Hotels, clinics and families want a small machine that greets people, answers questions on a touch display and brings drinks across a room. We need a humanoid service robot: a friendly, child-sized figure styled as riding a self-balancing scooter. It serves seated guests and turns its head toward whoever speaks. It never has to pick anything up.

It works indoors on hard floors and short carpet, turns on the spot, and must stay standing when power fails. Children will touch it and drinks will be spilt on it. No wiring may show.

It takes our 7 inch touch panel (165 x 100 x 6 mm, visible area 154 x 86) and computer board (100 x 72 mm). It charges from our 19 V adapter (5.5 x 2.1 mm plug) and from our dock, whose two contacts are 76 mm apart and 44 mm above the floor.

We assemble and test small robots in-house. Outside suppliers cover machining, casting, printing, sheet metal, rubber, extrusion, plastics, springs, electronics and finishing.

| Target or limit | Value |
|---|---|
| Yearly volume | 2,000 |
| Height | 800 to 1,020 mm |
| Width x length | at most 370 x 470 mm |
| Mass, for one person to lift | at most 11 kg |
| Payload | 1 kg: cups with feet of 40, 40 and 30 mm, set down 450 to 600 mm high |
| Speed | at least 0.45 m/s |
| Door sill, driving forward | 10 mm |
| Running time at 14 W mean | 4 h |
| Head turn | at least 40° each way, 50°/s |
| Emergency stop, reached from behind | struck with 100 N, robot neither tips nor rolls |
| Stair edge | stops before it from full speed |
| Housing round battery and power electronics | UL 94 V-0 |

**Design reasoning**

I measure y rearward from the neck's axis and z up from the floor; the robot drives toward −y. I budget 9 kg, or 88 N. Four cases matter: 1 kg of cups held out in front, 100 N on the stop button, a 10 mm sill, and people pushing a tall, light figure.

**Standing up without power**

A real two-wheeled balancer would suit the styling, but it falls when the power fails. The robot therefore stands on fixed supports, and two driven wheels at y = 0 let it turn on the spot.

The simplest layout adds only front castors. I estimate the centre of mass at y = −49, 272 mm up. A level push at the screen, 697 mm up, would then overturn it backward at 88 × 49 / 697 = 6 N. Tail wheels at y = 102 raise that to 19 N with the base level. Swivel castors there would each sweep a 100 mm circle, just where the circuit boards hang, so the tail gets 40 mm omni wheels, which roll sideways in a turn. Two 50 mm castors carry the nose and touch the floor at y = −159 when driving forward. The cup wells lie at y = −146 to −156, so cups load the castors without tipping the robot.

Six rigid wheels would lose their drive at a sill. With the tail on 10 mm, the base rises 10 × 159 / 261 = 6.1 mm at the driven axle. Each drive therefore hangs on a swing arm that lets its wheel drop 6.8 mm and rise 1.8 mm. The axle's 11 mm step stops against the rim of a 20 mm window in the bracket.

A spring compressed from 31 to 25 mm at 6.9 N/mm gives 41 N, which with the drive's own weight is 21 N at the tyre. The pivot lies 70 mm ahead of the axle and 45 mm up, so forward thrust presses the tyre down. With a grip of 0.7 and the base level, each wheel can push 0.7 × 21 / (1 − 0.7 × 45/70) = 27 N, or 53 N for both. I estimate that the loaded robot needs 45 N at the sill. The spring eases as the wheel drops, and the push with it, so this has to be tried.

**A drive under a low deck**

The underside is at 27 mm and the deck at 76. A 36 mm motor in line with a 130 mm wheel would reach 83 mm, through the deck. I set the motor lower and ahead of the axle, at z = 54.5, and gear it 22 to 55 teeth, module 1. At 76 rpm the wheel runs at 0.52 m/s.

Accelerating 10 kg at 1 m/s² takes 10 N; the rated 0.9 N·m per wheel gives 2 × 0.9 / 0.065 = 28 N. The 2.5 N·m peak gives 77 N for the sill, so grip is the limit and torque is not. That peak puts 91 N on the wheel's teeth: 91 / (7.5 × 1 × 0.42) = 29 MPa. Acetal yields near 60 MPa, so it carries a single peak, and the rated torque gives only 10 MPa; the teeth's life under repeated peaks has to be tested. Teeth, hub and rim are one moulding, with a TPE tyre moulded on and two 608 bearings. The pinion is C45 steel.

The chassis is 2 mm sheet steel, stepped up over the castors. Drive brackets, leg brackets and swing arms are 3 mm. All are laser-cut and bent, which suits 2,000 sets a year without press tools.

**A figure that holds its own tray**

Moving arms would add motors and pinch points for a task nobody asks for. The arms are fixed shells, and with tray and post they close a loop between chest and base. The post is 25 × 1.2 mm stainless tube in a socket welded to the chassis. A pull on the handlebar tips the robot at 88 × 110 / 513 = 19 N or less. If the post alone took that, it would see 19 × 422 / 510 = 16 MPa at the socket's mouth.

Inside the legs stand two 20 × 20 × 2 mm aluminium tubes, joined by a 2 mm plate in the torso. The stop button stands on a ledge at the back, 650 mm up, tilted 10°. Its line of force meets the floor at 112 − 650 × tan 10° = −3 mm, between the driven wheels and well inside the supports. The blow bends each tube with 4.6 N·m at the lower plate bolt: 4,560 / 507 = 9 MPa. Its forward part is 17 N, and I estimate 20 N of grip. The shorted motors brake only once they turn, so the robot may still creep.

**The head**

A hobby servo turns the head through 20 and 40 teeth. A shell of about 0.6 kg and 82 mm radius has 0.0027 kg·m², so reaching 60°/s in 0.1 s takes 0.03 N·m, against 0.25 rated. One 25 × 37 × 7 mm bearing carries it on a hollow spindle, through which the eyes' wires pass. Software stops at 45°, and a pin meets a rib at 50°.

**Shells**

The leg halves alone come to 8,000 a year, all with visible surfaces, ribs and seams. Printing would leave each one to be finished by hand, so the shells are injection-moulded, mostly in ABS with 2.5 mm walls. Each half of legs, arms, torso and head draws straight off its parting plane, and most of the long seams have a lip and rebate. Pan and deck are V-0 ABS. Where people may tread on the deck, tubular props come down on the steel after 0.2 mm.

**Power and wires**

An 11.1 V, 5.2 Ah pack sits low in the pan, ahead of the motors. Power board and controller hang under the deck with their sockets facing down, over two hatches. Leads climb behind the leg tubes, and the tray's leads run inside the post. The stop button cuts wheels and servo but leaves controller and sensors alive.

Two sensors under the tray watch the floor about 205 mm ahead of the castors. Stopping from 0.52 m/s at 1 m/s², with 60 ms of delay, takes 134 + 31 = 165 mm.

**Building and servicing it**

Drives, leg tubes and castors go onto the chassis first, then deck, tray with post, pan, wheels and their covers. Legs, torso plate, chest, head, back and arms follow. The leads are plugged in through the open hatches, and the battery goes in last. Battery, plugs and fuse are later reached from below, and the torso's back comes off on service loops.

**Check against the brief**

- Volume: met; every process suits 2,000 a year.
- Size: met, at 917 mm high, 332 wide and about 420 long.
- Mass: met on paper. The budget is 9 kg; my sum of the pieces is nearer 9.5. To be weighed.
- Payload: met. Well floors are flat over 47, 47 and 35 mm, 511 mm up.
- Speed: met, 0.52 m/s.
- Sill: to be tested. It relies on a grip near 0.65 when loaded, and on castor hoods at least 20 mm off the floor. Sills are for forward driving only.
- Running time: 57.7 Wh / 14 W = 4.1 h, not shown even with a new pack, which would have to give 97 % of its rated energy; ageing cells will fall below 4 h. The pack needs 3.5 Ah cells: aged to 80 %, 0.8 × 7 × 10.8 / 14 = 4.3 h. Holding the brakes open eats into the spare 0.3 h, so this has to be measured with them fitted.
- Head: met, 45° and 60°/s. Whether two microphones 30 mm apart can tell where a speaker is must be tried; if they can't, they must be set wider.
- Stop button: tipping met. Rolling is missed, and to be tested with brakes: the tyres grip with 20 N against 17, but shorted motors only slow a creep. Each motor needs a spring-applied brake of 20 × 0.065 / 2 = 0.65 N·m at the wheel, and room for it.
- Stair edge: met by calculation when driving forward; to be tested on dark floors. Missed in reverse: the tail wheels at y = 102 are over the edge before the floor sensors at y = 83 see it. I therefore keep reverse to 0.2 m/s, so that it stops with the driven wheels still on the floor. More sensors, with a clear view past the tail, must watch the floor over 32 mm behind the tail wheels: stopping takes 20 + 12 = 32 mm.
- V-0: missed. Pan and deck meet it and the hatches are aluminium, but the wheel covers and feet, which close openings in them, are plain ABS. The polycarbonate strips between pan and deck still need proof. Covers and feet must be V-0 ABS too, with V-0 foam round the tubes and leads where the feet open into the plain ABS legs. The strips need a grade that is listed V-0 at their thinnest, 1.2 mm, and passes the dock's infrared.
- Panel, computer, adapter and dock: met at the given sizes.
- Short carpet and turning on the spot: to be tested.
- Spills: to be tested. The cup wells' screws are sealed, and a V-ring closes the deck round the post.
- Children's fingers: kept out at the head by its 2 mm gap, but not at the wheels. The outer covers are open below, 27 mm above the floor, so a guard round the tyres has to be worked out.
- Hidden wiring and standing unpowered: met.

The main weakness is stability. A pull of about 17 N on the handlebar tips the robot forward, and a push of about 17 N at the screen tips it backward, because it first leans 2° or 4° on its springs. A sideways push at that height needs even less. The small base and low mass can't excuse that with children about. Within the brief's limits the castors and tail wheels must move outward, with ballast in the pan and a lower figure; the loss at the sill and in the sensors' lead before a stair has to be worked out. Even a base stretched from 374 to 470 mm, with its wheels 261 + 96 = 357 mm apart, 11 kg (108 N), the bar at 453 mm and the screen at 580, tips at 108 × 357 / (453 + 580) = 37 N either way at best. A child can lean harder than that, so the buyer must be asked to allow a larger or heavier base. There is also no holding brake yet, only shorted motors, so until it comes the robot must not be parked on a ramp.

The model below lacks all this. Stance, brakes, rear sensors, wheel guards, V-0 parts and cells must be changed and tested before release.

design.py (build123d, millimetres) builds the pieces and their assembly, and ends with product, the parts list, where each made piece names the folder of its shop programs. Its other words: bodies: what moves as one, the first standing still; joins: how the copies of a body hold; joints: a tree, each at 0 in the pose drawn; flexible: thin and springy; stops: copies that meet at the end of a range; couples: gears, screws, belts and cables; rolls: how it runs on the floor; springs: their two ends; cables: drawn only; order: each copy with the way it comes from, and how far; show: about six seconds of the product at work; along: threaded on before the wire is fixed; carries: the load of its use; yearly: how many are made in a year; spec: the ratings, loads, sizes and flows of such a product; drives: what moves each axis; tools: tool points with their payload. Part 1 of 5:

FILE: design.py
"""Humanoid service robot on a scooter-styled base: two driven wheels and a turning head under moulded shells."""

import math
from bisect import bisect
from functools import cache, partial
from itertools import accumulate

from build123d import *


X, Y, Z = Vector(1, 0, 0), Vector(0, 1, 0), Vector(0, 0, 1)
SIDES = (1, -1)  # the robot's left, then its right
LOW, HIGH = (Align.CENTER, Align.CENTER, Align.MIN), (Align.CENTER, Align.CENTER, Align.MAX)

# Mouldings
WALL, GAP = 2.5, 0.2
SHELL_DRAFT, BOSS_DRAFT = 1.5, 0.6
CORNER_R, ROOT_R = WALL / 2, 1  # inside corners between walls, and at the roots of hubs and posts
EDGE_LAND, SHUT_LEAN = 0.7, 4  # the land on a rim that would end in a feather edge; the lean of an opening's edge from the pull
BOSS_D, PILOT_D = 5.8, 2.3  # for 2.9 mm thread-forming screws
WELL_BORE, WELL_WALL, NEST, NEST_PLAY = 7.4, 1.5, 1.2, 1  # a screw's well, whose tip nests over the boss
CLEAR = {2.9: 3.6, 3: 3.4, 3.5: 4, 4: 4.5, 5: 5.5, 8: 8.4}
LAP_LAND, LAP_PLAY, LAP_HIGH = 1.2, 0.15, 2  # at a seam, one shell's lip stands in the other's rebate, behind this much of its wall
RIB = 1.1  # at its tip
SEAM_WIDE, SEAM_DEEP, SUNK = 1, 0.5, 1.2  # styling lines and sunk panels
BOND = 0.1
PAD, SCREEN_PAD, BATTERY_PAD, PAD_LEFT, PAD_X = (50, 30), 3, 6, 0.68, 35  # foam pads, and the share of their thickness that is left when fitted
BUSH, BUSH_GRIP, BUSH_FIT = (8, 12, 9), 0.5, 0.3  # rubber bush of a push-on cap: bore, outside, length; squeeze on its peg and in its socket

# Base
BASE_HALF, NOSE, NOSE_CORNER, NOSE_R = 159, -238, -217, 48
TAIL, TAIL_FLAT, TAIL_CORNER, TAIL_R, TAIL_BLEND = 136, 86, 130, 42, 150
PAN_Z, PAN_TOP, DECK_RIM, DECK_Z = 27, 56, 63, 76
PAN_DRAFT, PAN_EDGE, DECK_EDGE = 4, 6, 10
STRIP_THICK, STRIP_LIP, STRIP_LIP_IN = 4.1, 2.5, 2.7
RIDGE_WIDE, RIDGE_FROM, RIDGE_TO, RIDGE_TOP, RIDGE_SLOPE, RIDGE_EDGE = 58, -184, 48, 101, 21, 4
RIDGE_PANEL, RIDGE_PANEL_Y = (32, 42), -27
RIDGE_SLOTS, RIDGE_SLOTS_Y, RIDGE_SLOTS_Z = (15, 7, 3, 0.8), -21, 80  # sunk into both flanks: count, pitch, wide, deep
POST_CONE = [(72, 61, -214, -146, 0.55, 0.5), (88, 45, -212.5, -155, 0.55, 0.5), (105, 30, -211, -164, 0.55, 0.5)]
POST_NOZZLE = [(98, 29, -209.8, -167, 0.55, 0.5), (116, 21.5, -209.3, -172.5, 0.55, 0.5), (133, 16, -208.8, -176.8, 0.55, 0.5)]
NOZZLE_TOP, POST_SEAL, SEAL_GRIP = 127, (33, 6), 0.3  # a V-ring VA-25 on the post shuts the nozzle: outside, fitted height; its squeeze
DECK_SCREWS = [(s * x, y) for x, y in ((33, -225), (141, -146), (24, 106)) for s in SIDES]
PAN_SCREWS = [(s * x, y) for x, y in ((60, -62), (50, 8)) for s in SIDES]
STEP_SCREWS = [(s * x, y) for x, y in ((112, -136), (64, -196)) for s in SIDES]  # the deck onto the chassis
PROP_D, PROP_BORE, DECK_RIB = 8, 5.6, 7
DECK_RIBS = [((40, -136), (BASE_HALF, -136)), ((64, -196), (BASE_HALF, -196)), ((76, -62), (76, NOSE)), ((112, -62), (112, NOSE)), ((76, -62), (112, -62)),
             ((36, 10), (36, TAIL)), ((0, 88), (BASE_HALF, 88)), ((126.5, 73), (126.5, TAIL))]  # of the left half, from and to
SONAR_PITCH, SONAR_D, SONAR_HOLE, SONAR_CAN, SONAR_BOARD, SONAR_Z = 26, 16, 16.5, 12, (45, 20, 1.6), 42  # HC-SR04 ultrasonic module
BASE_SONARS = [(0, -233, 0), (136.5, -207.5, 42), (-136.5, -207.5, -42), (0, 131.5, 180)]  # x, y of the cans' faces, behind the wall, and their turn from ahead
CRADLE_WALL, CRADLE_BACK, CRADLE_LIP, CRADLE_TOP = 1.6, 5.5, 1.1, 51  # a grooved guide takes each end of a module's board, and laps it behind and in front
FLOOR_SENSORS, FLOOR_SENSOR, FLOOR_CARRIER = [(0, -209, 0), (138, -166, 0), (-138, -166, 0), (145, 83, 90), (-145, 83, 90)], (13.6, 7, 8), (21.6, 8.9, 1.6)  # x, y, turn
TAIL_Z, SWITCH_X, SWITCH_HOLE, JACK_X, JACK_D, DOCK_X = 44, -60, (19.3, 13), 60, 8, 38
SWITCH_Z, SWITCH_SUNK, SWITCH_NICHE = 42, 8, (28, 50.5)  # the main switch lies in a niche, out of a dock's or a wall's reach: wide, roof
DOCK_HEAD, DOCK_HIGH, DOCK_THREAD, DOCK_STUD = 12, 6, 4, 13  # its hexagon head is keyed in the wall
DOCK_WASHER, DOCK_NUT, TAG, TAG_TAIL = (4.3, 9, 0.8), (4, 7, 3.2), (4.3, 7, 0.3), (5.5, 8.5, 3.5, 1.6, 45)  # the tag's tail: to the bend, beyond it, wide, eye, angle
RECEIVER = (6, 7, 5.6)  # two see the dock's infrared beams through the tail strip
BATTERY, BATTERY_Y, BATTERY_PLAY = (136, 38, 36), -94, 0.6
PLUG_POCKET, ROOF_HOLE = (84, 12), (18, 9)  # behind the battery, for its plug and the slack of both leads
POCKET_Y = BATTERY_Y + BATTERY[1] / 2 + BATTERY_PLAY + PLUG_POCKET[1] / 2
BATTERY_PLUG, BATTERY_PLUG_AT = (24, 5.3, 11.6), Vector(12, POCKET_Y + 2, 33)  # a mated MR30 pair, on edge just over the hatch
HATCH, HATCH_SCREW_X, HATCH_LAP = (174, 52), 79, 7
SERVICE_X, SERVICE_Y, SERVICE_WINDOW, SERVICE_HATCH, SERVICE_SCREW_Y = 78, 72, (80, 82), (90, 106), 47  # under each board

# Chassis and drive
SHEET, THIN_SHEET, THICK_SHEET, BEND_R, CHASSIS_Z = 2, 1.5, 3, 2, 30
CHASSIS_HALF, CHASSIS_REAR, STEP_Y, STEP_FRONT, STEP_CORNER = 122, 20, -125, -203, (27, 38)
BAY_HALF, BAY_REAR, BAY_FRONT, BAY_NOTCH = 86, -70, -117.3, (48, -58)
STEP_GROMMET, STEP_GROMMET_Y = (15, 20, 25, 2), -144  # for the tray's leads: bore, hole, flange and its thickness
CASTOR_X, CASTOR_Y, CASTOR_HIGH, CASTOR_D, CASTOR_TRAIL, CASTOR_ROOM = 66, -178, 61, 50, 19, 101
CASTOR_WIDE, CASTOR_GAP, CASTOR_PIN, CASTOR_STEM = 48, 15, 8, 10
CASTOR_LIP = 20  # the hood's leading edge stands this far over the floor, so that only the wheels meet a sill
TAIL_WHEEL_D, TAIL_WHEEL_WIDE, TAIL_WHEEL_Y = 40, 24, 102  # two omni wheels carry the tail, and roll sideways in a turn
TAIL_SLOTS, TAIL_SLOT_R = [(102, 137, 43), (130, 144.5, 14)], 6  # in the pan, for a tail wheel and for its nut: x from and to, long
AXLE_Y, WHEEL_D, WHEEL_X, TYRE_WIDE, TYRE_THICK, TYRE_LIP, TYRE_EDGE = 0, 130, 149, 20, 6, 2, 4
AXLE_Z = WHEEL_D / 2
MODULE, WHEEL_TEETH, PINION_TEETH, TOOTH_WIDE, BACKLASH = 1, 55, 22, 8, 0.1
MOTOR_D, MOTOR_LONG, MOTOR_Z, MOTOR_PCD, MOTOR_PILOT, MOTOR_SHAFT, MOTOR_REACH = 36, 104, 54.5, 28, 22, 8, 20
MOTOR_Y = AXLE_Y - math.sqrt((MODULE * (WHEEL_TEETH + PINION_TEETH) / 2) ** 2 - (AXLE_Z - MOTOR_Z) ** 2)
PIVOT_Y, PIVOT_Z, PIVOT_BUSH = -70, 45, (8, 10, 5.5, 15, 1)  # each drive hangs on a sprung swing arm, and keeps its grip at a sill; the bush: bore, outside, long, flange and its thickness
SWING_RANGE, AXLE_WINDOW, PINION_WINDOW = (-5.5, 1.5), 20, 25  # the wheel drops 7 and rises 2, until its axle meets the rim of its window in the drive bracket
SWING_WIDE, SWING_PLAY, SWING_FROM, SWING_TO, SWING_FOOT, SWING_WEB, SOCKET_ACCESS = 37, 0.3, -108, -61, 37, 57, 13
SWING_CHEEK = [(-25, 40), (6, 57), (9, 61), (9, 68), (6, 71.5), (-50, 71.5), (-57, 64), (-57, 53.5), (SWING_TO, 53.5)]  # the arm's outer side runs on, and carries motor and axle
SPRING_X, SPRING_Y, SPRING_D, SPRING_WIRE, SPRING_COILS, SPRING_FREE, SPRING_SEAT = 111, -100, 13, 1.6, 6.5, 31, (6, 8.7, 8)  # 41 N, which is 21 N at the tyre with the drive's weight
BRACKET_X, BRACKET_FROM, BRACKET_TO, BRACKET_SHOULDER, BRACKET_TOP = 133, -74, 20, 84, 113
LUG_HALF, LUG_TOP, LUG_TOE = 11, 146, 118  # the angle that an upright is bolted to
RAIL_FROM, RAIL_TO, RAIL_X, RAIL_TOP = -121, 79, 121, 62  # each bracket runs on as a side member, past the battery bay and under the tail
TAIL_LUG = [(RAIL_TO, 38.5), (84, 38.5), (84, 30), (95, 11), (109, 11), (114, 16), (114, 40), (92, RAIL_TOP)]  # where it comes down to the tail wheel's axle
MOTOR_NOTCH = (127, 24)  # in its foot, for the motor as it drops: to x, wide
LUG_STUDS = [(97, -5.5), (97, 5.5), (111, 0)]
SWING_STUD = (SPRING_X, -84)
BRACKET_STUDS = [*LUG_STUDS, SWING_STUD, (SPRING_X, -115)]
DECK_PROPS = [(40, -136, CASTOR_HIGH + SHEET), (76, -136, CASTOR_HIGH + SHEET), (76, -62, CHASSIS_Z + SHEET), (36, 10, CHASSIS_Z + SHEET),
              (126.5, 73, CHASSIS_Z + SHEET + THICK_SHEET)]  # of the left half, and the steel under each
HUB_FROM, HUB_TO, HUB_D, HUB_SHOULDER, WHEEL_WALL, WHEEL_HOLES = 138.5, 160, 26, 20, 2.2, (6, 43, 18)
RIM_NOTCHES = (12, 6, 3)  # the tyre is keyed into these: count, wide, deep
WHEEL_BEARING = (8, 22, 7, 12.5)  # 608: bore, outside, width, inner ring
SEAT_GRIP = 0.04  # a side, on a bearing pressed into a bored plastic seat, where it is also shut in from both sides
AXLE_HEX, AXLE_COLLAR, AXLE_STEP, AXLE_STUD, AXLE_THREAD, AXLE_GROOVE, AXLE_END, AXLE_PLAY = 14, 2.5, 11, 6, 10, 6, 2.5, 0.01
AXLE_HOLE, CLIP_THICK, CLIP_GROOVE, CLIP_PLAY = 6.2, 0.7, 0.8, 0.2
PINION_X, PINION_LONG, PINION_HUB, PINION_BORE, SET_SCREW_Z = 146, 15, 14, MOTOR_SHAFT + 0.02, 11.5
CONTROLLER, CONTROLLER_AT, POWER, POWER_AT = (88, 92), (76, 74), (88, 92), (-76, 74)
BOARD_Z, BOARD_EDGE, BOARD_THICK, STANDOFF_D = 62, 4, 1.6, 4.2  # both boards hang under the deck, with sockets and fuse facing their hatches

# Sockets on the boards, from each board's middle
POWER_PLUGS = {"battery": (32, -31), "switch": (32, 3), "jack": (-29, 35), "dock": (-8, 35), "controller": (11, -38), "stop": (-6, -38), "computer": (-20, -38), "logic": (-30, 9), "chassis": (20, -38)}
CONTROLLER_PLUGS = {"power": (-37, -5), "logic": (-20.5, -5), "motor 2": (-26, -38), "motor 1": (12, -38), "servo": (37, -15), "computer": (37, -4), "eyes": (23, 28), "belly": (32, 28),
                    **{f"sonar {k}": at for k, at in enumerate([(16, -22), (17, -30), (29, -38), (29, -30), (28, -22)], 1)},
                    **{f"floor {k}": (x, 36) for k, x in enumerate((11, 21, 31, -29, -19), 1)},
                    **{f"receiver {k}": (10 * k - 19, 36) for k in (1, 2)}, **{f"edge {k}": (10 * k - 7, 28) for k in (1, 2)}}
EYE_PLUG, BELLY_PLUG = (12, -6), (17, 0)

# Wheel covers and feet
COVER_Y, COVER_Z = -27, 75
COVER_R, COVER_IN, COVER_SPLIT, COVER_OUT, COVER_IN_EDGE, COVER_OUT_EDGE, COVER_JOINT = 106, 123, 152, 166, 21, 10, 142
COVER_SCREWS, COVER_EARS = [(-67, 61), (67, 61)], [(-30, 31), (30, 31)]  # from the cover's middle
COVER_RING, COVER_DISC, COVER_RIBS = 75, 66, (7, 7, 26)
BRACKET_SLOT, PAN_SLOT, DECK_SLOT = 80, 62, 68  # half the length of the openings for a drive bracket and a tyre
FOOT_X, FOOT_WIDE, FOOT_TOE, FOOT_HEEL, FOOT_INSTEP, TOE_Z, ANKLE_Z, FOOT_EDGE = 72, 70, -91, 47, -29, 84, 93, 3
FOOT_SCREWS = (-73, 35)

# Legs: height, half width, depth and fullness of the front, depth and fullness of the back
LEG_X, LEG_SPLIT, HIP_Z = 70, -10, 490
LEG = [(ANKLE_Z, 31, 17, 0.8, 47, 0.8), (130, 34, 22, 0.62, 51, 0.75), (165, 38, 26, 0.6, 56, 0.72), (195, 40.5, 29, 0.66, 58, 0.72), (228, 38, 32, 0.78, 53, 0.78),
       (262, 37, 35, 0.84, 48, 0.82), (300, 37.5, 39, 0.9, 48, 0.85), (400, 36.5, 38, 0.92, 57, 0.85), (HIP_Z - GAP, 32, 33, 0.92, 63, 0.8)]
SHIN = [(112, 15, 15, 0.7), (165, 23, 30.5, 0.75), (215, 30, 36.5, 0.85), (264, 33, 39.5, 0.88)]  # the guard on the front
KNEE_Z, KNEE_D, KNEE_HALF, KNEE_BAND = 296, 52, 40.5, (265, 292)
KNEE_POCKET, KNEE_POCKET_X, KNEE_POCKET_FLOOR = (9, 21), 22, 31
LEG_SCREWS, LEG_BOSS, LEG_PILOT, LEG_RELIEF, LEG_WELL = (180, 340, 460), 7, 2.8, 13, 8.4  # for 3.5 mm screws

# Frame
TUBE, TUBE_WALL, TUBE_CORNER, UPRIGHT_TOP, FOOT_BOLTS, PLATE_BOLTS = 20, 2, 0.5, 762, (50, 136), (540, 706)
FOOT_HOLE, FOOT_NUT_ROOM = 5.2, 11  # close holes far apart set each upright plumb
UPRIGHT_FOOT, CABLE_ROOM, RIVET_NUT_HOLE, CLINCH_HOLE, BOLT_ACCESS = CHASSIS_Z + SHEET, 13, 6, {3: 4.2, 4: 5.4}, 9.5
PLATE_HALF, PLATE_FROM, PLATE_NOTCH, TAB_FROM, TAB_TO, TAB_SCREW_Z = 84, 526, 730, 37, 55, 738
PLATE_WINDOWS = [(0, 556, 60, 36), (0, 620, 70, 44)]  # x, z, wide, high
PLATE_GROMMET, GROMMET_Z = (24, 30, 37, 2.2), 688  # bore, hole, flange and its thickness
TIE_Z, TIE = (160, 420), (2.5, 1, 10.5)  # cable ties round each upright: wide, thick, room behind it
COMPUTER, COMPUTER_Z, COMPUTER_STANDOFF = (100, 72), 620, 10
BACK_SCREW_X, BACK_SCREW_Z = 46, (552, 684)
HARNESS = {"eyes": (38, 703, 2), "belly": (46, 573, 2), "servo": (38, 717, 3), "stop": (-46, 573, 4)}  # the legs' harnesses end in sockets in the torso plate: x, z, poles
POLE_PITCH, PANEL_SOCKET, PANEL_PLUG = 3, (2.4, 5.6, 17), (0.4, 3.6, 14)  # wide beyond the poles, high, long

# Torso: height, half width, depth, fullness, corner, tilt
TORSO_TOP, TORSO_EDGE, TOP_SLOPE, BACK_SLOPE = 776, 7, 0.2, 0.018
CHEST = [(533, 31, 101, 0.6, 14, 0.02), (550, 47, 108, 0.6, 14, 0), (578, 72, 112, 0.6, 14, 0), (604, 94, 113, 0.6, 14, 0), (622, 98, 113, 0.6, 13, 0), (638, 98, 112.6, 0.6, 13, 0),
         (656, 98, 107.6, 0.6, 13, 0), (696, 98, 92.3, 0.6, 13, 0), (736, 98, 77, 0.6, 13, 0), (752, 98, 73.5, 0.6, 14, -0.05), (TORSO_TOP, 98, 72.5, 0.6, 16, -TOP_SLOPE)]
WAIST = [(HIP_Z, 104, 47, 0.92, 0, 0.02), (520, 103, 48, 0.9, 0, 0), (560, 99, 50, 0.88, 0, 0), (604, 94, 52, 0.85, 0, 0), (640, 86, 52, 0.85, 0, 0)]
BACK = [(HIP_Z, 104, 62, 0.92, 0, 0.02), (520, 103, 64, 0.9, 0, 0), (560, 99, 67, 0.87, 0, 0), (604, 95, 76, 0.85, 0, 0), (626, 98, 82, 0.84, 0, 0), (690, 98, 99, 0.83, 0, 0),
        (740, 98, 106, 0.82, 0, 0), (TORSO_TOP, 98, 108, 0.82, 0, -BACK_SLOPE)]
SCREEN_AT, SCREEN_TILT, WINDOW, SCREEN, SCREEN_SEAT = Vector(0, -91.9, 697), 21, (161, 92), (165, 100, 6), 3  # 7 inch panel
SCREEN_SCREW_X, SCREEN_TABS, SCREEN_TAB, CAMERA_NOTCH = 45, [(-62, 753), (-97, 639)], 14, (22, 749.5)
CAMERA_Z, CAMERA_D, MIC_X, MIC_D, MIC_LONG, MIC_SUNK, SOUND_HOLE, CAMERA_SEAT = 751, 8, 15, 6, 2.7, 2, 1.8, -69.5
CAMERA_OVAL, CAMERA_OVAL_Y = (28, 5), -72.8  # the sunk field round camera and microphones
CAMERA, CAMERA_LONG, CAMERA_Y, CAMERA_TILT, CAMERA_HOLE = (14, 8.6, 1.2), 3.6, -70, 35, 9.2  # it looks up at its user's face
BELLY_Z, BELLY_Y, BELLY, BELLY_RIM, BELLY_LENS, BELLY_THICK = 581, -114.5, (32, 27), (41, 35), (19, 16), 1.5
BELLY_BOARD, BELLY_HOLES, BELLY_BOARD_Y = (62, 18), 54, -102
TORSO_SCREWS, LONG_BORE, LONG_DRAFT = [Vector(s * 40, -26, 511) for s in SIDES], 11, 1
STAY_Z, STAY_LONG, STAY_FLATS, STAY_THREAD, STAY_PITCH, INSERT, INSERT_BOSS = 752, 40, 7, 8, 0.7, (4, 5, 8), 9  # two hexagon standoffs hold the chest on the uprights
SPEAKER, SPEAKER_HOLES, SPEAKER_AT = 40, 33, Vector(0, 53, 556)
STOP_AT, STOP_TILT, STOP_D, STOP_HOLE = Vector(0, 112, 650), 10, 16, 16.5  # the stop button is struck downward, along a line that meets the floor between the drive wheels
STOP_POD, POD_CORNER, POD_EDGE = [(60, 32, 586), (130, 25, 611)], 10, 5  # the ledge that it stands on: y, half width, underside
SPEAKER_RING, SPEAKER_GASKET, GRILLE_HOLE = (34.4, 37.2), (33.5, 38.5, 1.5), 3.2  # a ring and a foam gasket seal the cone to the grille

# Collar: height, half width, front, rear, fullness, widest, tilt
COLLAR_RING = [(768, 83, -71, 91, 0.56, 0.45, TOP_SLOPE), (781, 82, -70, 90, 0.56, 0.45, TOP_SLOPE), (785, 80.5, -68.5, 88.5, 0.56, 0.45, TOP_SLOPE), (787, 77, -65, 85, 0.56, 0.45, TOP_SLOPE)]
HOOD = [(757, 96, -58, 107, 0.78, 0.55, 0.1), (773, 95, -57, 106, 0.78, 0.55, 0.15), (777.5, 92.5, -55, 103.5, 0.78, 0.55, 0.185), (779.5, 87, -52, 98, 0.78, 0.55, TOP_SLOPE)]
VENT_X, VENT_Y, VENT_D, SOCKET_GAP, SOCKET_R, NECK_HOLE = 58, 80, 11, 2, 53, (70, 60, 90)

# Neck
NECK_Z, NECK_PLATE_Z, NECK_PLATE, NECK_LEG, NECK_FORK, NECK_BEARING, NECK_SHOULDER = 760, 750, (55, -24, 44), 21, 3, (25, 37, 7, 28.8), 33  # 6805
NECK_TEETH, SERVO_TEETH, NECK_GEAR_Z, NECK_GEAR_WIDE, SERVO_Z, SERVO_EAR = 40, 20, 743, 6, 731, 2.5
SERVO_Y, SPLINE_D, SPLINE_TEETH, SPLINE_TOP, SPLINE_CREST = MODULE * (NECK_TEETH + SERVO_TEETH) / 2, 5.9, 25, 15.4, 0.2  # standard servo spline
SERVO_EARS = [(x, y) for x in (-34.85, 14.65) for y in (-5, 5)]
SERVO_HOLE, EYELET, NECK_BOSS = 4.4, (3, 4.35, 2.3, 7, 0.5), 6.4  # eyelets centre the servo on its screws: bore, outside, length, flange and its thickness
GEAR_BORE, GEAR_PILOT, PILOT_PLAY = 10, 2, 0.06  # the neck gear's spigot in the spindle
COLLAR_SCREWS = [(s * 32, y) for y in (-14, 8) for s in SIDES]
SPINDLE_D, SPINDLE_BORE, SPINDLE_HIGH, SPINDLE_PCD, SPINDLE_TAP = 28, 13, 14, 19, 7.5
STOP_PIN, STOP_PIN_Z, STOP_PIN_R, STOP_RIB, HEAD_RANGE, HEAD_STOP = (4, 16), 5.5, 7, (17.5, 20.5, 5), 45, 50  # the rib: radii and height
SPINDLE_HOLES = [(SPINDLE_PCD / 2 * math.cos(math.radians(a)), SPINDLE_PCD / 2 * math.sin(math.radians(a))) for a in (30, 150, 270)]

# Head, about its middle
HEAD_Z, HEAD_R, CROWN, CHIN, HEAD_FULL, HEAD_RIM, EAR_X = 838, 82, 79, 82, 0.65, -69, 61
CAP_OUTLINE, CAP_BRIM, CAP_THICK = [(0, -61), (31, -55), (43, -28), (47, 0), (37, 38), (0, 56)], 4, 3.9
NICHE, NICHE_Z, NICHE_LEAN, NICHE_WALL, NICHE_EYE = [(9, -42), (30, -66)], 61, 25, 3.2, 4  # in the cap's front: half of its floor, and the round window in it
NOSE_ROWS, NOSE_BASE = [(-21, 15, 12.5, 0.45), (-9, 14.5, 12.3, 0.4), (8, 11, 9.5, 0.4), (26, 8, 4, 0.4)], -73
EYE_AT, EYE_TURN, EYE_RISE, EYE, EYE_RIM, EYE_RIM_HIGH, EYE_DISH, EYE_DOME = Vector(31, -70.8, 20.5), 22, 8, (14, 17), 2.2, 3.4, 28, 6
GATE_POCKET = (4, 0.9, 1.6)  # under each end of an eye's rim, for the stub of the lens's gate: wide, deep, high
EYE_BOARD, EYE_BOARD_Y, EYE_HOLES = (80, 28), -58, 19
EAR_Z, EAR_R, EAR_WIDE, EAR_FROM, EAR_TO, EAR_HOLE, EAR_LIP = -3, 36, (9, 3), 140, -100, 3, 49.5
EAR_GATE = (EAR_R - 2.7, EAR_Z)  # y, z of the gate behind the accent, whose stub lies in a hole of the cover
BROW, JAW, MOUTH = [(29, 55), (62, 44)], [(62, -30), (52, -46), (34, -63)], [(-19, -39), (0, -43), (19, -39)]
FRAME_Y, FRAME_HALF, FRAME_WINGS, FRAME_TOP, FRAME_WAIST = 46, 20, 33, -17, -54
FACE_SCREWS, HEAD_SCREWS = [(-27, -38), (27, -38), (0, -51)], [(-12, -24), (12, -24)]

# Arms: along, back, front, half width, fullness
SHOULDER, BAR_Y, BAR_Z = Vector(132, 0, 730), -248, 513
ARM_WAY = Vector(0, BAR_Y, BAR_Z - SHOULDER.Z).normalized()
ARM_LONG = math.hypot(BAR_Y, BAR_Z - SHOULDER.Z)
ARM = [(-26, -27, 23, 27, 0.6), (20, -35, 24, 30, 0.6), (55, -39, 24, 30.5, 0.6), (140, -42, 11, 27, 0.64), (180, -39, 8, 25, 0.6), (207, -35, 9, 24, 0.58), (275, -22, 15, 19.5, 0.56)]
FIST = [(262, -18, 11, 14.5, 0.55), (279, -17, 12, 14.5, 0.55), (292, -19, 21, 21.5, 0.6), (308, -21, 31, 26, 0.66), (324, -21, 34, 27, 0.68), (356, -21, 34, 27, 0.68)]
ELBOW_BAND, ELBOW_PLATE, ELBOW_PROUD, ARM_SEAMS = (143, 174), ((138, 188), (-31, 1)), 1.6, (207, 259, 266)
ARM_SCREWS, ARM_JOINT = [(50, -8), (112, -13), (309, 14)], 10
BUSH_SEAT, CAP_PIN_AT, CAP_PIN, PEG_DEEP, KEY_HOLE = 17.5, (20, -14), 7, 21, 9  # the shoulder cap's peg over the screw, and the pin that clocks it
SHOULDER_CAP, SHOULDER_SIDE, CUFF, CUFF_SLANT = [(-42, -41, 37, 67.5, 0.8), (20, -44, 32, 67.5, 0.8), (74, -46, 29, 67.5, 0.8)], 98.3, 49, 0.48
SPIGOT_D, SPIGOT_END = 15, LEG_X + TUBE / 2 + 1
BAR_D, BAR_PLAY, GRIP_HALF, GRIP_D, HANDLE_END = 33, 0.7, 21, 35, 164
ROD_D, ROD_END, ROD_TAP = 10, 141, 12
STEM_TIP, STEM_WALL, STEM_LEAD = -6.5, 1.5, 0.5  # the handle cap's stem

# Tray and post: height, half width, front, rear, fullness, widest
TRAY_TOP = [(BAR_Z, 107, -278, -104, 0.93, 0.45), (521, 106.2, -275.5, -104.6, 0.93, 0.45), (527.5, 104, -269, -106.2, 0.93, 0.45), (531.5, 101, -258, -109.5, 0.93, 0.45)]
TRAY_DISH = [(488, 95, -228, -116, 0.93, 0.45), (493, 101.5, -250, -109, 0.93, 0.45), (502, 105.5, -272, -105.2, 0.93, 0.45), TRAY_TOP[0]]
TRAY_RECESS = [(519, 91, -235, -121, 0.93, 0.45), (526, 92, -239, -119.5, 0.93, 0.45), (534, 94, -246, -117, 0.93, 0.45)]
FUNNEL = [(433, 16.2, -248.2, -215.8, 0.55, 0.5), (448, 17.5, -252, -215, 0.55, 0.5), (464, 25, -259, -212, 0.58, 0.5), (480, 46, -266, -207, 0.62, 0.5), (495, 76, -271, -203, 0.68, 0.5), (508, 88, -273, -201, 0.72, 0.5)]
CUPS, CUP_Z, CUP_SCREW_Z = [(-61, -156, 56), (0, -146, 44), (61, -156, 56)], 511, 505
CUP_SEAL, CUP_SEAL_LEFT = (2.9, 7, 1), 0.8  # a rubber washer under each stainless screw's head, and the share of its thickness that is left
TRAY_SCREWS, TRAY_SONAR_Y, TRAY_SONAR_D = [(-56, -261), (56, -261)], -273, 13.4
POST_D, POST_WALL, POST_LEAN, POST_THROUGH, POST_FOOT, POST_TOP = 25, 1.2, 7.4, Vector(0, -193, 133), 41, 498
POST_WAY = Vector(0, -math.sin(math.radians(POST_LEAN)), math.cos(math.radians(POST_LEAN)))
POST_PLATE, POST_PLATE_Y, POST_PLATE_THICK, POST_SCREW_X, POST_SCREW_Y = (86, 82), 26, 3, 36, (0, 60)  # y from the post's head
POST_BOLT, POST_BUSH = 11, (14, 23, 8)
EDGE_X, EDGE_Y, EDGE_Z, EDGE_TILT, EDGE_WINDOW, EDGE_SHIFT = 82, -205, 497, 18, (14.2, 12), 2.2  # a sensor under the tray watches the floor 205 ahead of each castor
SOCKET_D, SOCKET_WALL, SOCKET_LONG = 28, 1.3, 50  # welded in on a jig's mandrel, which sets the lean

# Where the seams have their lips: x, y and z from and to
LEG_LAPS = [((-50, 50), (-20, 0), z) for z in ((97, 262), (330, 486))]
TORSO_LAPS = [(sorted((s * a, s * b)), (-5, 5), z) for a, b, z in ((88, 110, (498, 570)), (88, 110, (640, 716)), (88, 110, (744, 764)), (15, 52, (485, 500))) for s in SIDES]
HEAD_LAPS = [(sorted((s * a, s * 59)), (-5, 5), z) for a, z in ((49, (40, 80)), (53, (-80, -40))) for s in SIDES]
ARM_LAPS = [(x, (-50, 50), (-5, 5)) for x in ((-4, 130), (178, 204), (211, 256), (286, 346))]
TRAY_LAPS = [(x, y, (BAR_Z - 5, BAR_Z + 5)) for x, y in (((-115, 115), (-226, -100)), ((28, 88), (-285, -262)), ((-88, -28), (-285, -262)))]


# ---------------------------------------------------------------- lofted bodies
# A body runs along X through rows (x, y0, y1, height, fullness, corner, tilt): an arch from y0 to y1 that stands on z = 0.
# Fullness 0.55 is an ellipse, 0.9 nearly square; with a corner, the arch has straight sides and a flat top; tilt leans it along X.


def arch(x, y0, y1, height, full, corner, tilt, foot, slope):
    lean, mid = min(slope * height, 0.3 * (y1 - y0)), (y0 + y1) / 2
    at = lambda y, z: Vector(x + tilt * z, y, z)
    sides = []
    for y, way in ((y0, 1), (y1, -1)):
        root, knee = at(y, foot), at(y + way * lean, height)
        a = knee + (root - knee) * (corner / height) if corner else root
        b = at(y + way * (lean + corner) if corner else mid, height)
        sides.append((root, a, Edge.make_bezier(a, a + (knee - a) * full, b + (knee - b) * full, b), b))
    (root0, a0, bend0, b0), (root1, a1, bend1, b1) = sides
    top = [Edge.make_line(root0, a0), bend0, Edge.make_line(b0, b1), bend1.reversed(), Edge.make_line(a1, root1)] if corner else [bend0, bend1.reversed()]
    return Wire([*top, Edge.make_line(root1, root0)])


def oval(z, half, y0, y1, full, widest, tilt=0):
    """A closed section at height z, from y0 to y1 and half to each side; it is widest at that share of its length."""
    y, at = y0 + (y1 - y0) * widest, lambda x, y: Vector(x, y, z + tilt * y)
    tips, knees = [at(half, y), at(0, y1), at(-half, y), at(0, y0)], [at(half, y1), at(-half, y1), at(-half, y0), at(half, y0)]
    return Wire([Edge.make_bezier(a, a + (k - a) * full, b + (k - b) * full, b) for a, k, b in zip(tips, knees, tips[1:] + tips[:1])])


def even(rows, count):
    """Rows on curves that pass through the given ones and never overshoot them, closer together where the outline turns."""
    steps = [math.hypot(b[0] - a[0], max(abs(v - u) for u, v in zip(a[1:4], b[1:4]))) for a, b in zip(rows, rows[1:])]
    rates = [[(v - u) / h for u, v in zip(a, b)] for a, b, h in zip(rows, rows[1:], steps)]
    slopes = [rates[0], *([2 * p * q / (p + q) if p * q > 0 else 0 for p, q in zip(a, b)] for a, b in zip(rates, rates[1:])), rates[-1]]
    marks, out = [0, *accumulate(h ** 0.7 for h in steps)], []
    for i in range(count):
        s = i * marks[-1] / (count - 1)
        k = min(bisect(marks, s), len(steps)) - 1
        t, h = (s - marks[k]) / (marks[k + 1] - marks[k]), steps[k]
        out.append([(1 + 2 * t) * (1 - t) ** 2 * a + t * (1 - t) ** 2 * h * p + t * t * (3 - 2 * t) * b + t * t * (t - 1) * h * q for a, b, p, q in zip(rows[k], rows[k + 1], slopes[k], slopes[k + 1])])
    return out


def thinned(rows, wall, ways):
    """The rows of the room inside: sizes 1 to 3 each move by the wall, in their way, and by more where they slope."""
    near = [(rows[max(k - 1, 0)], rows[min(k + 1, len(rows) - 1)]) for k in range(len(rows))]
    return [[r[0], *(r[i] + way * wall * math.hypot(1, (b[i] - a[i]) / (b[0] - a[0])) for i, way in enumerate(ways, 1)), *r[4:]] for r, (a, b) in zip(rows, near)]


def closing(row, depth, how):
    """Rows that close an end over depth: a "dome", a fuller "cap", or "flat" with an edge of that radius."""
    x, y0, y1, height, full, corner, tilt = row
    mid, out = (y0 + y1) / 2, []
    for turn in {"dome": (10, 25, 45, 68, 90), "cap": (8, 25, 45, 68, 90), "flat": (12, 50, 90)}[how]:
        f, along = math.sin(math.radians(turn)), x + depth * (1 - math.cos(math.radians(turn)))
        edge = abs(depth) * (1 - f)
        sizes = (y0 + edge, y1 - edge, height - edge) if how == "flat" else (mid + (y0 - mid) * f, mid + (y1 - mid) * f, height * f ** (0.6 if how == "cap" else 1))
        lean = math.copysign(0.03 * (1 - f), depth) * (how != "flat")  # draft at the tip
        out.append([along, *sizes, full, corner and max(corner - edge / 2, 2), tilt + lean])
    return out


def half_body(rows, wall=0.0, start=None, end=None, at=Plane.XY, count=24):
    """The solid under the arches. With wall: the room inside it, which runs 1 past z = 0 and past an open end.
    start, end: (depth, how) closes that end; None leaves it square and open."""
    rows = [[*r, 0, 0][:7] for r in rows]
    if wall:
        rows = [[*r[:5], r[5] and r[5] - wall, r[6]] for r in thinned(rows, wall, (1, -1, -1))]
    for way, how in ((1, start), (-1, end)):
        first, *rest = rows[::way]
        first[0] += way * (wall if how else -bool(wall))
        rows = ((closing(first, way * (how[0] - wall), how[1]) if how else [first]) + rest)[::way]
    return Solid.make_loft([at * arch(*r, -bool(wall), slope(SHELL_DRAFT)) for r in even(rows, count)])


def stack(rows, wall=0.0, past=(0, 0), count=12):
    """A solid along Z through ovals. With wall: the room inside. Its lower and upper end run on by the lengths in past."""
    rows = thinned(rows, wall, (-1, 1, -1))
    rows[0][0] -= past[0]
    rows[-1][0] += past[1]
    return Solid.make_loft([oval(*r) for r in even(rows, count)])


def skin_between(rows, x0, x1, depth, at=Plane.XY):
    """A short length of a body, its surface lowered by depth."""
    fine = even([[*r, 0, 0][:7] for r in rows], 200)
    near = [min(fine, key=lambda r: abs(r[0] - x)) for x in (x0, (x0 + x1) / 2, x1)]
    return Solid.make_loft([at * arch(x, r[1] + depth, r[2] - depth, r[3] - depth, r[4], 0, 0, -1, slope(SHELL_DRAFT)) for x, r in zip((x0, (x0 + x1) / 2, x1), near)])


def sunk_band(rows, x0, x1, depth, at=Plane.XY, y=(-60, 60), above=-0.5):
    """What a groove or a sunk panel takes off a body's surface."""
    return block((x0, x1), y, (above, 80), at).cut(skin_between(rows, x0 - 2, x1 + 2, depth, at))


def both_ways(rows):
    return [(x, -half, half, *rest) for x, half, *rest in rows]


# ---------------------------------------------------------------- features of mouldings


def slope(degrees):
    return math.tan(math.radians(degrees))


def block(x, y, z, at=Plane.XY):
    """A box between these pairs of coordinates."""
    return Solid.make_box(*(abs(b - a) for a, b in (x, y, z)), Plane((min(x), min(y), min(z)))).moved(at.location)


def rod(at, way, d, length, draft=0.0):
    """A round bar from a point; with draft it grows along its way."""
    plane = Plane(at, z_dir=way)
    return Solid.make_cone(d / 2, d / 2 + length * slope(draft), length, plane) if draft else Solid.make_cylinder(d / 2, length, plane)


def pad(plane, wide, long, high, draft=1.0, corner=0.0):
    """A drafted block that stands on a plane and narrows as it rises."""
    with BuildPart() as part:
        with BuildSketch(plane):
            RectangleRounded(wide, long, corner) if corner else Rectangle(wide, long)
        extrude(amount=high, taper=draft)
    return part.part


def oval_pad(plane, sizes, high, less=0.0):
    """An elliptic block on a plane, whose half axes are less at its far end."""
    return Solid.make_loft([Wire(Edge.make_ellipse(sizes[0] - k, sizes[1] - k, plane.offset(h))) for h, k in ((0, 0), (high, less))], ruled=True)


def reach(body, at, way):
    """How far it is from a point to the last face of a body in that way."""
    return max((p - Vector(at)).dot(way) for p, _ in body.find_intersection_points(Axis(at, way)))


def boss(room, at, way, d=BOSS_D, pilot=PILOT_D, relief=0):
    """A screw boss from its tip to the wall: what is added, and its pilot hole, which is wider for the length of relief."""
    at, deep = Vector(at), reach(room, at, way)
    bored = [rod(at + way * (relief - 0.5), way, pilot, deep - relief + 0.9, -BOSS_DRAFT)] + [rod(at - way, way, 1.5 * pilot, relief + 1, -BOSS_DRAFT)] * bool(relief)
    return [rod(at, way, d, deep + 8, BOSS_DRAFT)], bored


def well(at, way, screw=2.9, bore=WELL_BORE, nest=NEST, long=150, draft=BOSS_DRAFT):
    """A tube that takes a screw from outside down to its floor: what is added, and what is bored."""
    at = Vector(at)
    bored = [rod(at + way * WALL, way, bore, long, draft), rod(at - way, way, CLEAR[screw], WALL + 2)]
    return [rod(at - way * nest, way, bore + 2 * WELL_WALL, long, draft)], bored + [rod(at, -way, BOSS_D + NEST_PLAY, nest + 1)] * bool(nest)


def rib(start, end, way, deep):
    """A rib whose free edge runs from start to end; it grows in its way until it meets the wall."""
    start, end = Vector(start), Vector(end)
    return [pad(Plane((start + end) / 2, end - start, way), (end - start).length + RIB, RIB, deep, -BOSS_DRAFT)], []


def rim_faces(body, parting, zones, play=0.0):
    """A body's section on a parting plane, within these zones."""
    whole = body & (parting * Face.make_rect(2000, 2000))
    return [part for zone in zones for face in whole.faces() for part in (face & block(*((a - play, b + play) for a, b in zone))).faces()]


def rebate(skin, parting, zones, land=LAP_LAND):
    """What is taken out of a shell's rim, for the other shell's lip."""
    return [Solid.extrude(face.moved(Pos(-parting.z_dir * 0.5)), parting.z_dir * (LAP_HIGH + GAP + 0.5)) for face in rim_faces(skin(land), parting, zones, 2 * GAP)]


def seam_lip(skin, parting, zones):
    """The inner part of a shell's wall, which runs on past its parting plane."""
    room = rim_faces(skin(WALL - 0.1), parting, zones, 1)
    return [Solid.extrude(part, -parting.z_dir * LAP_HIGH) for face in rim_faces(skin(LAP_LAND + LAP_PLAY), parting, zones) for part in face.cut(*room).faces()]


def hollowed(outer, room, features=(), parting=None):
    """A shell with its bosses, wells and ribs. They end in the wall, and may stand out past the parting plane."""
    added, bored = [a for f in features for a in f[0]], [b for f in features for b in f[1]]
    with BuildPart() as hollow:
        add(room)
        if added:
            add(added, mode=Mode.SUBTRACT)
    with BuildPart() as shell:
        add(outer)
        add(hollow.part, mode=Mode.SUBTRACT)
        if proud := [a.split(parting, Keep.BOTTOM) for a in added if parting and parting.to_local_coords(a).bounding_box().min.Z < -0.01]:
            add(proud)
        if bored:
            add(bored, mode=Mode.SUBTRACT)
    return shell.part


def blended(body, other, mode=Mode.ADD, where=lambda edge: True, radius=CORNER_R):
    """A body with another one added or taken away, rounded along the edges in which they meet."""
    with BuildPart() as both:
        add(body)
        add(other, mode=mode)
        fillet(both.edges(Select.NEW).filter_by(where), radius)
    return both.part


def round_end(body, way, radius=CORNER_R, where=lambda edge: True):
    """A body whose last face in that way has its edges rounded."""
    with BuildPart() as part:
        add(body)
        fillet(part.faces().filter_by(GeomType.PLANE).sort_by(Axis((0, 0, 0), way))[-1].edges().filter_by(where), radius)
    return part.part


def turned(points, plane=Plane.XZ, axis=Axis.Z):
    """A solid of revolution from (radius, height) corners; a third size rounds that corner."""
    with BuildPart() as part:
        with BuildSketch(plane) as section:
            Polygon(*(p[:2] for p in points), align=None)
            for *at, radius in (p for p in points if len(p) > 2):
                fillet(section.vertices().sort_by_distance(Vector(*at))[0], radius)
        revolve(axis=axis)
    return part.part


def folded(plane, points, thick, wide):
    """Sheet bent along a line of corners on its middle, drawn out to both sides of a plane."""
    with BuildPart() as part:
        with BuildSketch(plane):
            with BuildLine():
                FilletPolyline(*points, radius=BEND_R + thick / 2)
            trace(line_width=thick)
        extrude(amount=wide / 2, both=True)
    return part.part


def gear_outline(teeth):
    """Involute teeth of 20 degrees, one of them on +X."""
    pitch = MODULE * teeth / 2
    base, tip, root = pitch * math.cos(math.radians(20)), pitch + MODULE, pitch - 1.25 * MODULE
    involute = lambda r: math.tan(a := math.acos(min(base / r, 1))) - a
    half = lambda r: (math.pi * MODULE / 2 - BACKLASH) / (2 * pitch) + involute(pitch) - involute(r)
    start, edges = max(base, root), []
    for k in range(teeth):
        at = lambda r, side, k=k: Vector(r, 0).rotate(Axis.Z, 360 * k / teeth + side * math.degrees(half(r)))
        edges += [Edge.make_three_point_arc(*(at(r, side) for r in (start, (start + tip) / 2, tip))) for side in SIDES]
        edges += [Edge.make_line(at(tip, -1), at(tip, 1)), Edge.make_line(at(root, 1), at(root, -1, k + 1))]
        edges += [Edge.make_line(at(root, side), at(start, side)) for side in SIDES if start > root]
    return Face(Wire(edges))


def other_hand(part, plane=Plane.YZ):
    with BuildPart() as twin:
        add(part)
        mirror(about=plane, mode=Mode.REPLACE)
    return twin.part


def corners(size, at=(0, 0)):
    """The screw holes of a circuit board."""
    return [(at[0] + a * (size[0] / 2 - BOARD_EDGE), at[1] + b * (size[1] / 2 - BOARD_EDGE)) for a in SIDES for b in SIDES]


def on(at, way, x=None):
    """The place of a part whose own Z points that way."""
    return Plane(at, x_dir=x, z_dir=way).location


# ---------------------------------------------------------------- base

TAIL_FACE = Plane((0, TAIL - (PAN_TOP - TAIL_Z) * slope(PAN_DRAFT), TAIL_Z), X, Y.rotate(Axis.X, -PAN_DRAFT))
SWITCH_FACE = Plane(TAIL_FACE.from_local_coords((SWITCH_X, TAIL_Z - SWITCH_Z, 0)) - Y * SWITCH_SUNK, X, TAIL_FACE.z_dir)
DOCK_SEATS = [Plane(TAIL_FACE.from_local_coords((s * DOCK_X, 0, -SUNK)), X * -s, TAIL_FACE.z_dir) for s in SIDES]
SONAR_FACES = [Plane((x, y, SONAR_Z), X.rotate(Axis.Z, turn), (-Y).rotate(Axis.Z, turn)) for x, y, turn in BASE_SONARS]
PAN_PARTING = Plane((0, 0, PAN_TOP), X, -Z)
BATTERY_ROOF = PAN_Z + BATTERY[2] + BATTERY_PAD * PAD_LEFT
FLOOR_SEATS = [Plane((x, y, PAN_Z + FLOOR_SENSOR[2]), X.rotate(Axis.Z, turn), Z) for x, y, turn in FLOOR_SENSORS]
HATCH_SCREWS = [(s * HATCH_SCREW_X, BATTERY_Y) for s in SIDES] + [(s * SERVICE_X, SERVICE_Y + end * SERVICE_SCREW_Y) for s in SIDES for end in SIDES]
TYRE_SLOT_X = BRACKET_X + THICK_SHEET + 1


def on_post(z):
    """The point of the post's axis at that height."""
    return POST_THROUGH + POST_WAY * ((z - POST_THROUGH.Z) / POST_WAY.Z)


NOZZLE_FACE = Plane(on_post(NOZZLE_TOP), X, POST_WAY)


def plan(inset=0.0):
    """The base seen from above."""
    with BuildSketch() as outline:
        with BuildLine():
            ThreePointArc((-BASE_HALF, NOSE_CORNER), (0, NOSE), (BASE_HALF, NOSE_CORNER))
            Polyline((BASE_HALF, NOSE_CORNER), (BASE_HALF, TAIL_CORNER), (TAIL_FLAT, TAIL), (-TAIL_FLAT, TAIL), (-BASE_HALF, TAIL_CORNER), (-BASE_HALF, NOSE_CORNER))
        make_face()
        for y, radius in ((NOSE_CORNER, NOSE_R), (TAIL_CORNER, TAIL_R), (TAIL, TAIL_BLEND)):
            fillet([v for v in outline.vertices() if abs(v.Y - y) < 0.001], radius)
        if inset:
            offset(amount=-inset)
    return outline.sketch


def dished(rim, floor, draft, edge, wall):
    """The base's outline drawn from the height of a rim to that of its floor or roof."""
    face = Pos(0, 0, rim) * plan(wall)
    with BuildPart() as skin:
        extrude(face, amount=abs(floor - rim) - wall, dir=Z, taper=draft)
        fillet(skin.edges().group_by(Axis.Z)[-1], edge - wall)
        if wall:
            extrude(face, amount=1, dir=-Z)
        if floor < rim:
            mirror(about=Plane.XY.offset(rim), mode=Mode.REPLACE)
    return skin.part


def pan_skin(wall=0.0):
    return dished(PAN_TOP, PAN_Z, PAN_DRAFT, PAN_EDGE, wall)


def battery_well(wall=0.0):
    """The room for the battery and its plug, which is open below; with wall, what stands round it."""
    grow, high = 2 * (BATTERY_PLAY + wall + BATTERY[2] * slope(1)), BATTERY_ROOF - PAN_Z + 1 + wall
    with BuildPart() as room:
        for wide, y in ((BATTERY[0], BATTERY_Y), (PLUG_POCKET[0], BATTERY_Y + PLUG_POCKET[1])):
            add(pad(Plane((0, y, PAN_Z - 1)), wide + grow, BATTERY[1] + grow, high, 1, WALL + wall))
        if wall:
            fillet([e for e in room.edges(Select.NEW) if e.bounding_box().size.Z > high / 2], WALL)
    return round_end(room.part, Z, CORNER_R + wall)


def switch_niche(wall=0.0):
    """The main switch's niche, which is open below and behind; with wall, what stands round it."""
    (wide, roof), long = SWITCH_NICHE, 3 * SWITCH_SUNK
    front = SWITCH_FACE.origin.Y - (SWITCH_FACE.origin.Z - PAN_Z + 1) * slope(PAN_DRAFT)
    niche = pad(Plane((SWITCH_X, front + long / 2, PAN_Z - 1)), wide + 2 * wall, long + 2 * wall, roof - PAN_Z + 1 + wall, PAN_DRAFT, 2.5 + wall)
    return niche if wall else round_end(niche, Z, ROOT_R)


def sonar_holes(face, long=12):
    return [rod(face.from_local_coords((s * SONAR_PITCH / 2, 0, -8)), face.z_dir, SONAR_HOLE, 8 + long) for s in SIDES]

def sonar_cradle(face):
    """A module's board slides down two grooved guides onto a rib; they set its aim, and back it."""
    (long, high, thick), t = SONAR_BOARD, CRADLE_WALL
    middle = face.from_local_coords((0, -high / 2, -SONAR_CAN - thick / 2))
    x, y, floor = long / 2 + BOND, (thick + BOND) / 2, Plane((middle.X, middle.Y, PAN_Z + 1), face.x_dir, Z)
    with BuildPart() as guides:
        with BuildSketch(floor):
            Polygon((x - CRADLE_LIP, -y - t), (x + t, -y - t), (x + t, y + t), (x - CRADLE_BACK, y + t), (x - CRADLE_BACK, y), (x, y), (x, -y), (x - CRADLE_LIP, -y), align=None)
            mirror(about=Plane.YZ)
        extrude(amount=CRADLE_TOP - floor.origin.Z, dir=Z, taper=BOSS_DRAFT)
    return [*guides.solids(), *rib(middle - face.x_dir * x, middle + face.x_dir * x, -Z, middle.Z - floor.origin.Z)[0]], []


def tail_holes(long=10):
    """For the main switch, the charging socket, and each dock contact with the pocket for its head."""
    with BuildPart() as holes:
        with BuildSketch(Plane(SWITCH_FACE.origin - Y * 4, X, Y)):
            Rectangle(*SWITCH_HOLE)
        extrude(amount=4 + long)
        for x, d in ((JACK_X, JACK_D), (DOCK_X, DOCK_THREAD), (-DOCK_X, DOCK_THREAD)):
            add(rod(TAIL_FACE.from_local_coords((x, 0, -WALL / 2)) - Y * 3, Y, d + 2 * GAP, 3 + long))
        with BuildSketch(*DOCK_SEATS):
            RegularPolygon((DOCK_HEAD + GAP) / 2, 6, major_radius=False, rotation=30)
        extrude(amount=long, dir=Y)
    return list(holes.solids())


def castor_rooms():
    return [rod((s * CASTOR_X, CASTOR_Y, PAN_Z), Z, CASTOR_ROOM, PAN_EDGE, SHELL_DRAFT) for s in SIDES]


def floor_holes():
    grow = 2 * (GAP + FLOOR_SENSOR[2] * slope(BOSS_DRAFT))
    return [pad(-seat, FLOOR_SENSOR[0] + grow, FLOOR_SENSOR[1] + grow, FLOOR_SENSOR[2], BOSS_DRAFT) for seat in FLOOR_SEATS]


def wheel_slots(x, y, half, z):
    return [block((s * x, s * 2 * BASE_HALF), (y - half, y + half), z) for s in SIDES]


def cover_notches():
    """Where the outer wheel covers are let into the pan."""
    return [rod((s * (COVER_SPLIT - GAP), COVER_Y, COVER_Z), X * s, 2 * (COVER_R + GAP), 20) & slot for s, slot in zip(SIDES, wheel_slots(0, COVER_Y, 2 * COVER_R, (PAN_Z - 1, PAN_TOP + 1)))]


def pan_moulding():
    hatch_bosses = [([rod((*at, PAN_Z + 9), -Z, BOSS_D, 8, BOSS_DRAFT)], [rod((*at, PAN_Z - 1), Z, PILOT_D, 11, -BOSS_DRAFT)]) for at in HATCH_SCREWS]
    seats = [([rod((x, y, CHASSIS_Z), -Z, 8, 3, 5)], [rod((x, y, PAN_Z - 1), Z, CLEAR[4], 8)]) for x, y in PAN_SCREWS]
    wells = [well((x, y, PAN_TOP), -Z) for x, y in DECK_SCREWS]
    sensors = [pad(seat.offset(1 - FLOOR_SENSOR[2]), FLOOR_SENSOR[0] + 4, FLOOR_SENSOR[1] + 4, FLOOR_SENSOR[2] - 1) for seat in FLOOR_SEATS], floor_holes()
    room = blended(pan_skin(WALL), [battery_well(WALL), switch_niche(WALL)], Mode.SUBTRACT)
    pockets, cradles = [([pocket(WALL)], [pocket()]) for pocket in (battery_well, switch_niche)], [sonar_cradle(face) for face in SONAR_FACES]
    with BuildPart() as pan:
        add(hollowed(pan_skin(), room, [*pockets, sensors, *cradles, *hatch_bosses, *seats, *wells], PAN_PARTING))
        with BuildSketch(Plane.XY.offset(PAN_Z)):
            with Locations((SERVICE_X, SERVICE_Y)):
                RectangleRounded(*SERVICE_WINDOW, 6)
            for x0, x1, long in TAIL_SLOTS:
                with Locations(((x0 + x1) / 2, TAIL_WHEEL_Y)):
                    RectangleRounded(x1 - x0, long, TAIL_SLOT_R)
            mirror(about=Plane.YZ)
        with BuildSketch(Plane((0, POCKET_Y, BATTERY_ROOF))):
            SlotOverall(*ROOF_HOLE)
        extrude(amount=WALL + 1, dir=Z, mode=Mode.SUBTRACT)
        add(castor_rooms(), mode=Mode.SUBTRACT)
        add([*wheel_slots(TYRE_SLOT_X, AXLE_Y, PAN_SLOT, (0, DECK_Z)), *cover_notches()], mode=Mode.SUBTRACT)
        add(tail_holes(), mode=Mode.SUBTRACT)
    return pan.part


def make_pan():
    with BuildPart() as pan:
        add(pan_moulding())
        add([hole for face in SONAR_FACES for hole in sonar_holes(face)], mode=Mode.SUBTRACT)
    return pan.part


def make_hatch():
    with BuildPart() as hatch:
        with BuildSketch():
            RectangleRounded(*HATCH, 6)
            with Locations((0, PLUG_POCKET[1])):
                RectangleRounded(PLUG_POCKET[0] + 2 * HATCH_LAP, HATCH[1], 6)
        extrude(amount=-SHEET)
        with Locations(*[(s * HATCH_SCREW_X, 0) for s in SIDES]):
            Hole(CLEAR[2.9] / 2)
    return hatch.part


def make_service_hatch():
    """One corner is cut away for the tail wheel; the right hatch is the left one turned over."""
    x, _, long = TAIL_SLOTS[0]
    with BuildPart() as hatch:
        with BuildSketch():
            Rectangle(*SERVICE_HATCH)
            with Locations((x - SERVICE_X, TAIL_WHEEL_Y - long / 2 - SERVICE_Y)):
                Rectangle(*SERVICE_HATCH, align=Align.MIN, mode=Mode.SUBTRACT)
            fillet(vertices(), TAIL_SLOT_R)
        extrude(amount=-SHEET)
        with Locations(*[(0, s * SERVICE_SCREW_Y) for s in SIDES]):
            Hole(CLEAR[2.9] / 2)
    return hatch.part


def deck_skin(wall=0.0):
    sink = 2 + wall
    with BuildPart() as ridge:
        grow = 2 * (sink * slope(RIDGE_SLOPE) - wall / math.cos(math.radians(RIDGE_SLOPE)))
        add(pad(Plane((0, (RIDGE_FROM + RIDGE_TO) / 2, DECK_Z - sink)), RIDGE_WIDE + grow, RIDGE_TO - RIDGE_FROM + grow, RIDGE_TOP - DECK_Z + 2, RIDGE_SLOPE, 16 - wall))
        fillet(ridge.edges().group_by(Axis.Z)[-1], RIDGE_EDGE - wall)
    with BuildPart() as skin:
        add(dished(DECK_RIM, DECK_Z, SHELL_DRAFT, DECK_EDGE, wall))
        add(ridge.part)
        add(stack(POST_CONE, wall, (0, -wall), 6))
        add(stack(POST_NOZZLE, wall, (0, bool(wall)), 6).split(NOZZLE_FACE.offset(bool(wall)), Keep.BOTTOM))
    return skin.part


BOARD_SCREWS = corners(CONTROLLER, CONTROLLER_AT) + corners(POWER, POWER_AT)


def deck_prop(x, y, z):
    """A tube that comes down on the steel when the deck is trodden on."""
    at, long = (x, y, z + GAP), DECK_Z - WALL - z - GAP
    return [rod(at, Z, PROP_D, long + 1, BOSS_DRAFT)], [rod(at, Z, PROP_BORE, long, -BOSS_DRAFT)]


def ridge_slots():
    (count, pitch, wide, deep), high = RIDGE_SLOTS, RIDGE_TOP - RIDGE_SLOTS_Z + 1
    half = RIDGE_WIDE / 2 - (RIDGE_SLOTS_Z - DECK_Z) * slope(RIDGE_SLOPE) - deep
    with BuildPart() as slots:
        with BuildSketch(Plane((0, RIDGE_SLOTS_Y, RIDGE_SLOTS_Z))):
            with GridLocations(0, pitch, 1, count):
                Rectangle(RIDGE_WIDE, wide)
        extrude(amount=high, taper=-BOSS_DRAFT)
        add(pad(Plane((0, RIDGE_SLOTS_Y, RIDGE_SLOTS_Z)), 2 * half, 2 * count * pitch, high, RIDGE_SLOPE), mode=Mode.SUBTRACT)
    return slots.part


def make_deck():
    room, edge = deck_skin(WALL), DECK_Z - WALL - DECK_RIB
    bosses = [boss(room, (*at, z), Z) for spots, z in ((DECK_SCREWS, PAN_TOP), (STEP_SCREWS, CASTOR_HIGH + SHEET), (BOARD_SCREWS, BOARD_Z)) for at in spots]
    ribs = [rib((s * x0, y0, edge), (s * x1, y1, edge), Z, DECK_RIB + 1) for (x0, y0), (x1, y1) in DECK_RIBS for s in SIDES]
    props = [deck_prop(s * x, y, z) for x, y, z in DECK_PROPS for s in SIDES]
    with BuildPart() as skin:
        add(deck_skin())
        for z in (DECK_Z, POST_CONE[-1][0]):  # the feet of ridge, cone and nozzle
            fillet(skin.faces().filter_by(Plane.XY).filter_by_position(Axis.Z, z - GAP, z + GAP)[0].inner_wires()[0].edges(), CORNER_R)
    with BuildPart() as deck:
        add(hollowed(skin.part, room, bosses + ribs + props, Plane.XY.offset(DECK_RIM)))
        with BuildSketch(Plane((0, RIDGE_PANEL_Y, RIDGE_TOP))):
            RectangleRounded(*RIDGE_PANEL, 2 * SEAM_WIDE)
            RectangleRounded(*(size - 2 * SEAM_WIDE for size in RIDGE_PANEL), SEAM_WIDE, mode=Mode.SUBTRACT)
        extrude(amount=-SEAM_DEEP, mode=Mode.SUBTRACT)
        add(ridge_slots(), mode=Mode.SUBTRACT)
        add([upright_way(s * LEG_X, s, DECK_RIM, DECK_Z + 1) for s in SIDES], mode=Mode.SUBTRACT)
        add([rod((s * FOOT_X, y, DECK_RIM), Z, CLEAR[2.9], 20) for s in SIDES for y in FOOT_SCREWS], mode=Mode.SUBTRACT)
        for slot in ((COVER_IN + WALL + 0.5, COVER_Y, BRACKET_SLOT), (TYRE_SLOT_X, AXLE_Y, DECK_SLOT), (COVER_SPLIT - GAP, COVER_Y, COVER_R + GAP)):
            add(wheel_slots(*slot, (0, DECK_Z + 1)), mode=Mode.SUBTRACT)
    return deck.part


def strip(y):
    """The red band between pan and deck, from y to y; its lips stand behind their walls."""
    middle, half = Pos(0, 0, (PAN_TOP + DECK_RIM) / 2), (DECK_RIM - PAN_TOP) / 2
    with BuildPart() as band:
        extrude(middle * plan(), amount=half, both=True, taper=1)
        extrude(middle * plan(STRIP_LIP_IN), amount=half + STRIP_LIP, both=True)
        for way in (Z, -Z):
            extrude(middle * plan(STRIP_THICK), amount=2 * half, dir=way, taper=-SHELL_DRAFT, mode=Mode.SUBTRACT)
        extrude(middle * Pos(0, sum(y) / 2) * Face.make_rect(4 * BASE_HALF, y[1] - y[0]), amount=2 * half, both=True, taper=1, mode=Mode.INTERSECT)
    return band.part


def make_nose_strip():
    return strip((2 * NOSE, COVER_Y - COVER_R - GAP))


def make_tail_strip():
    return strip((COVER_Y + COVER_R + GAP, 2 * TAIL))


def make_dock_contact():
    r = DOCK_HEAD / 2
    with BuildPart() as contact:
        with BuildSketch():
            RegularPolygon(r, 6, major_radius=False)
        extrude(amount=DOCK_HIGH)
        add(turned([(r - 1, DOCK_HIGH), (r + 2, DOCK_HIGH - 3), (r + 2, DOCK_HIGH)]), mode=Mode.SUBTRACT)
        Cylinder(DOCK_THREAD / 2, DOCK_STUD, align=HIGH)
        chamfer(contact.edges().group_by(Axis.Z)[0], 0.5)
    return contact.part
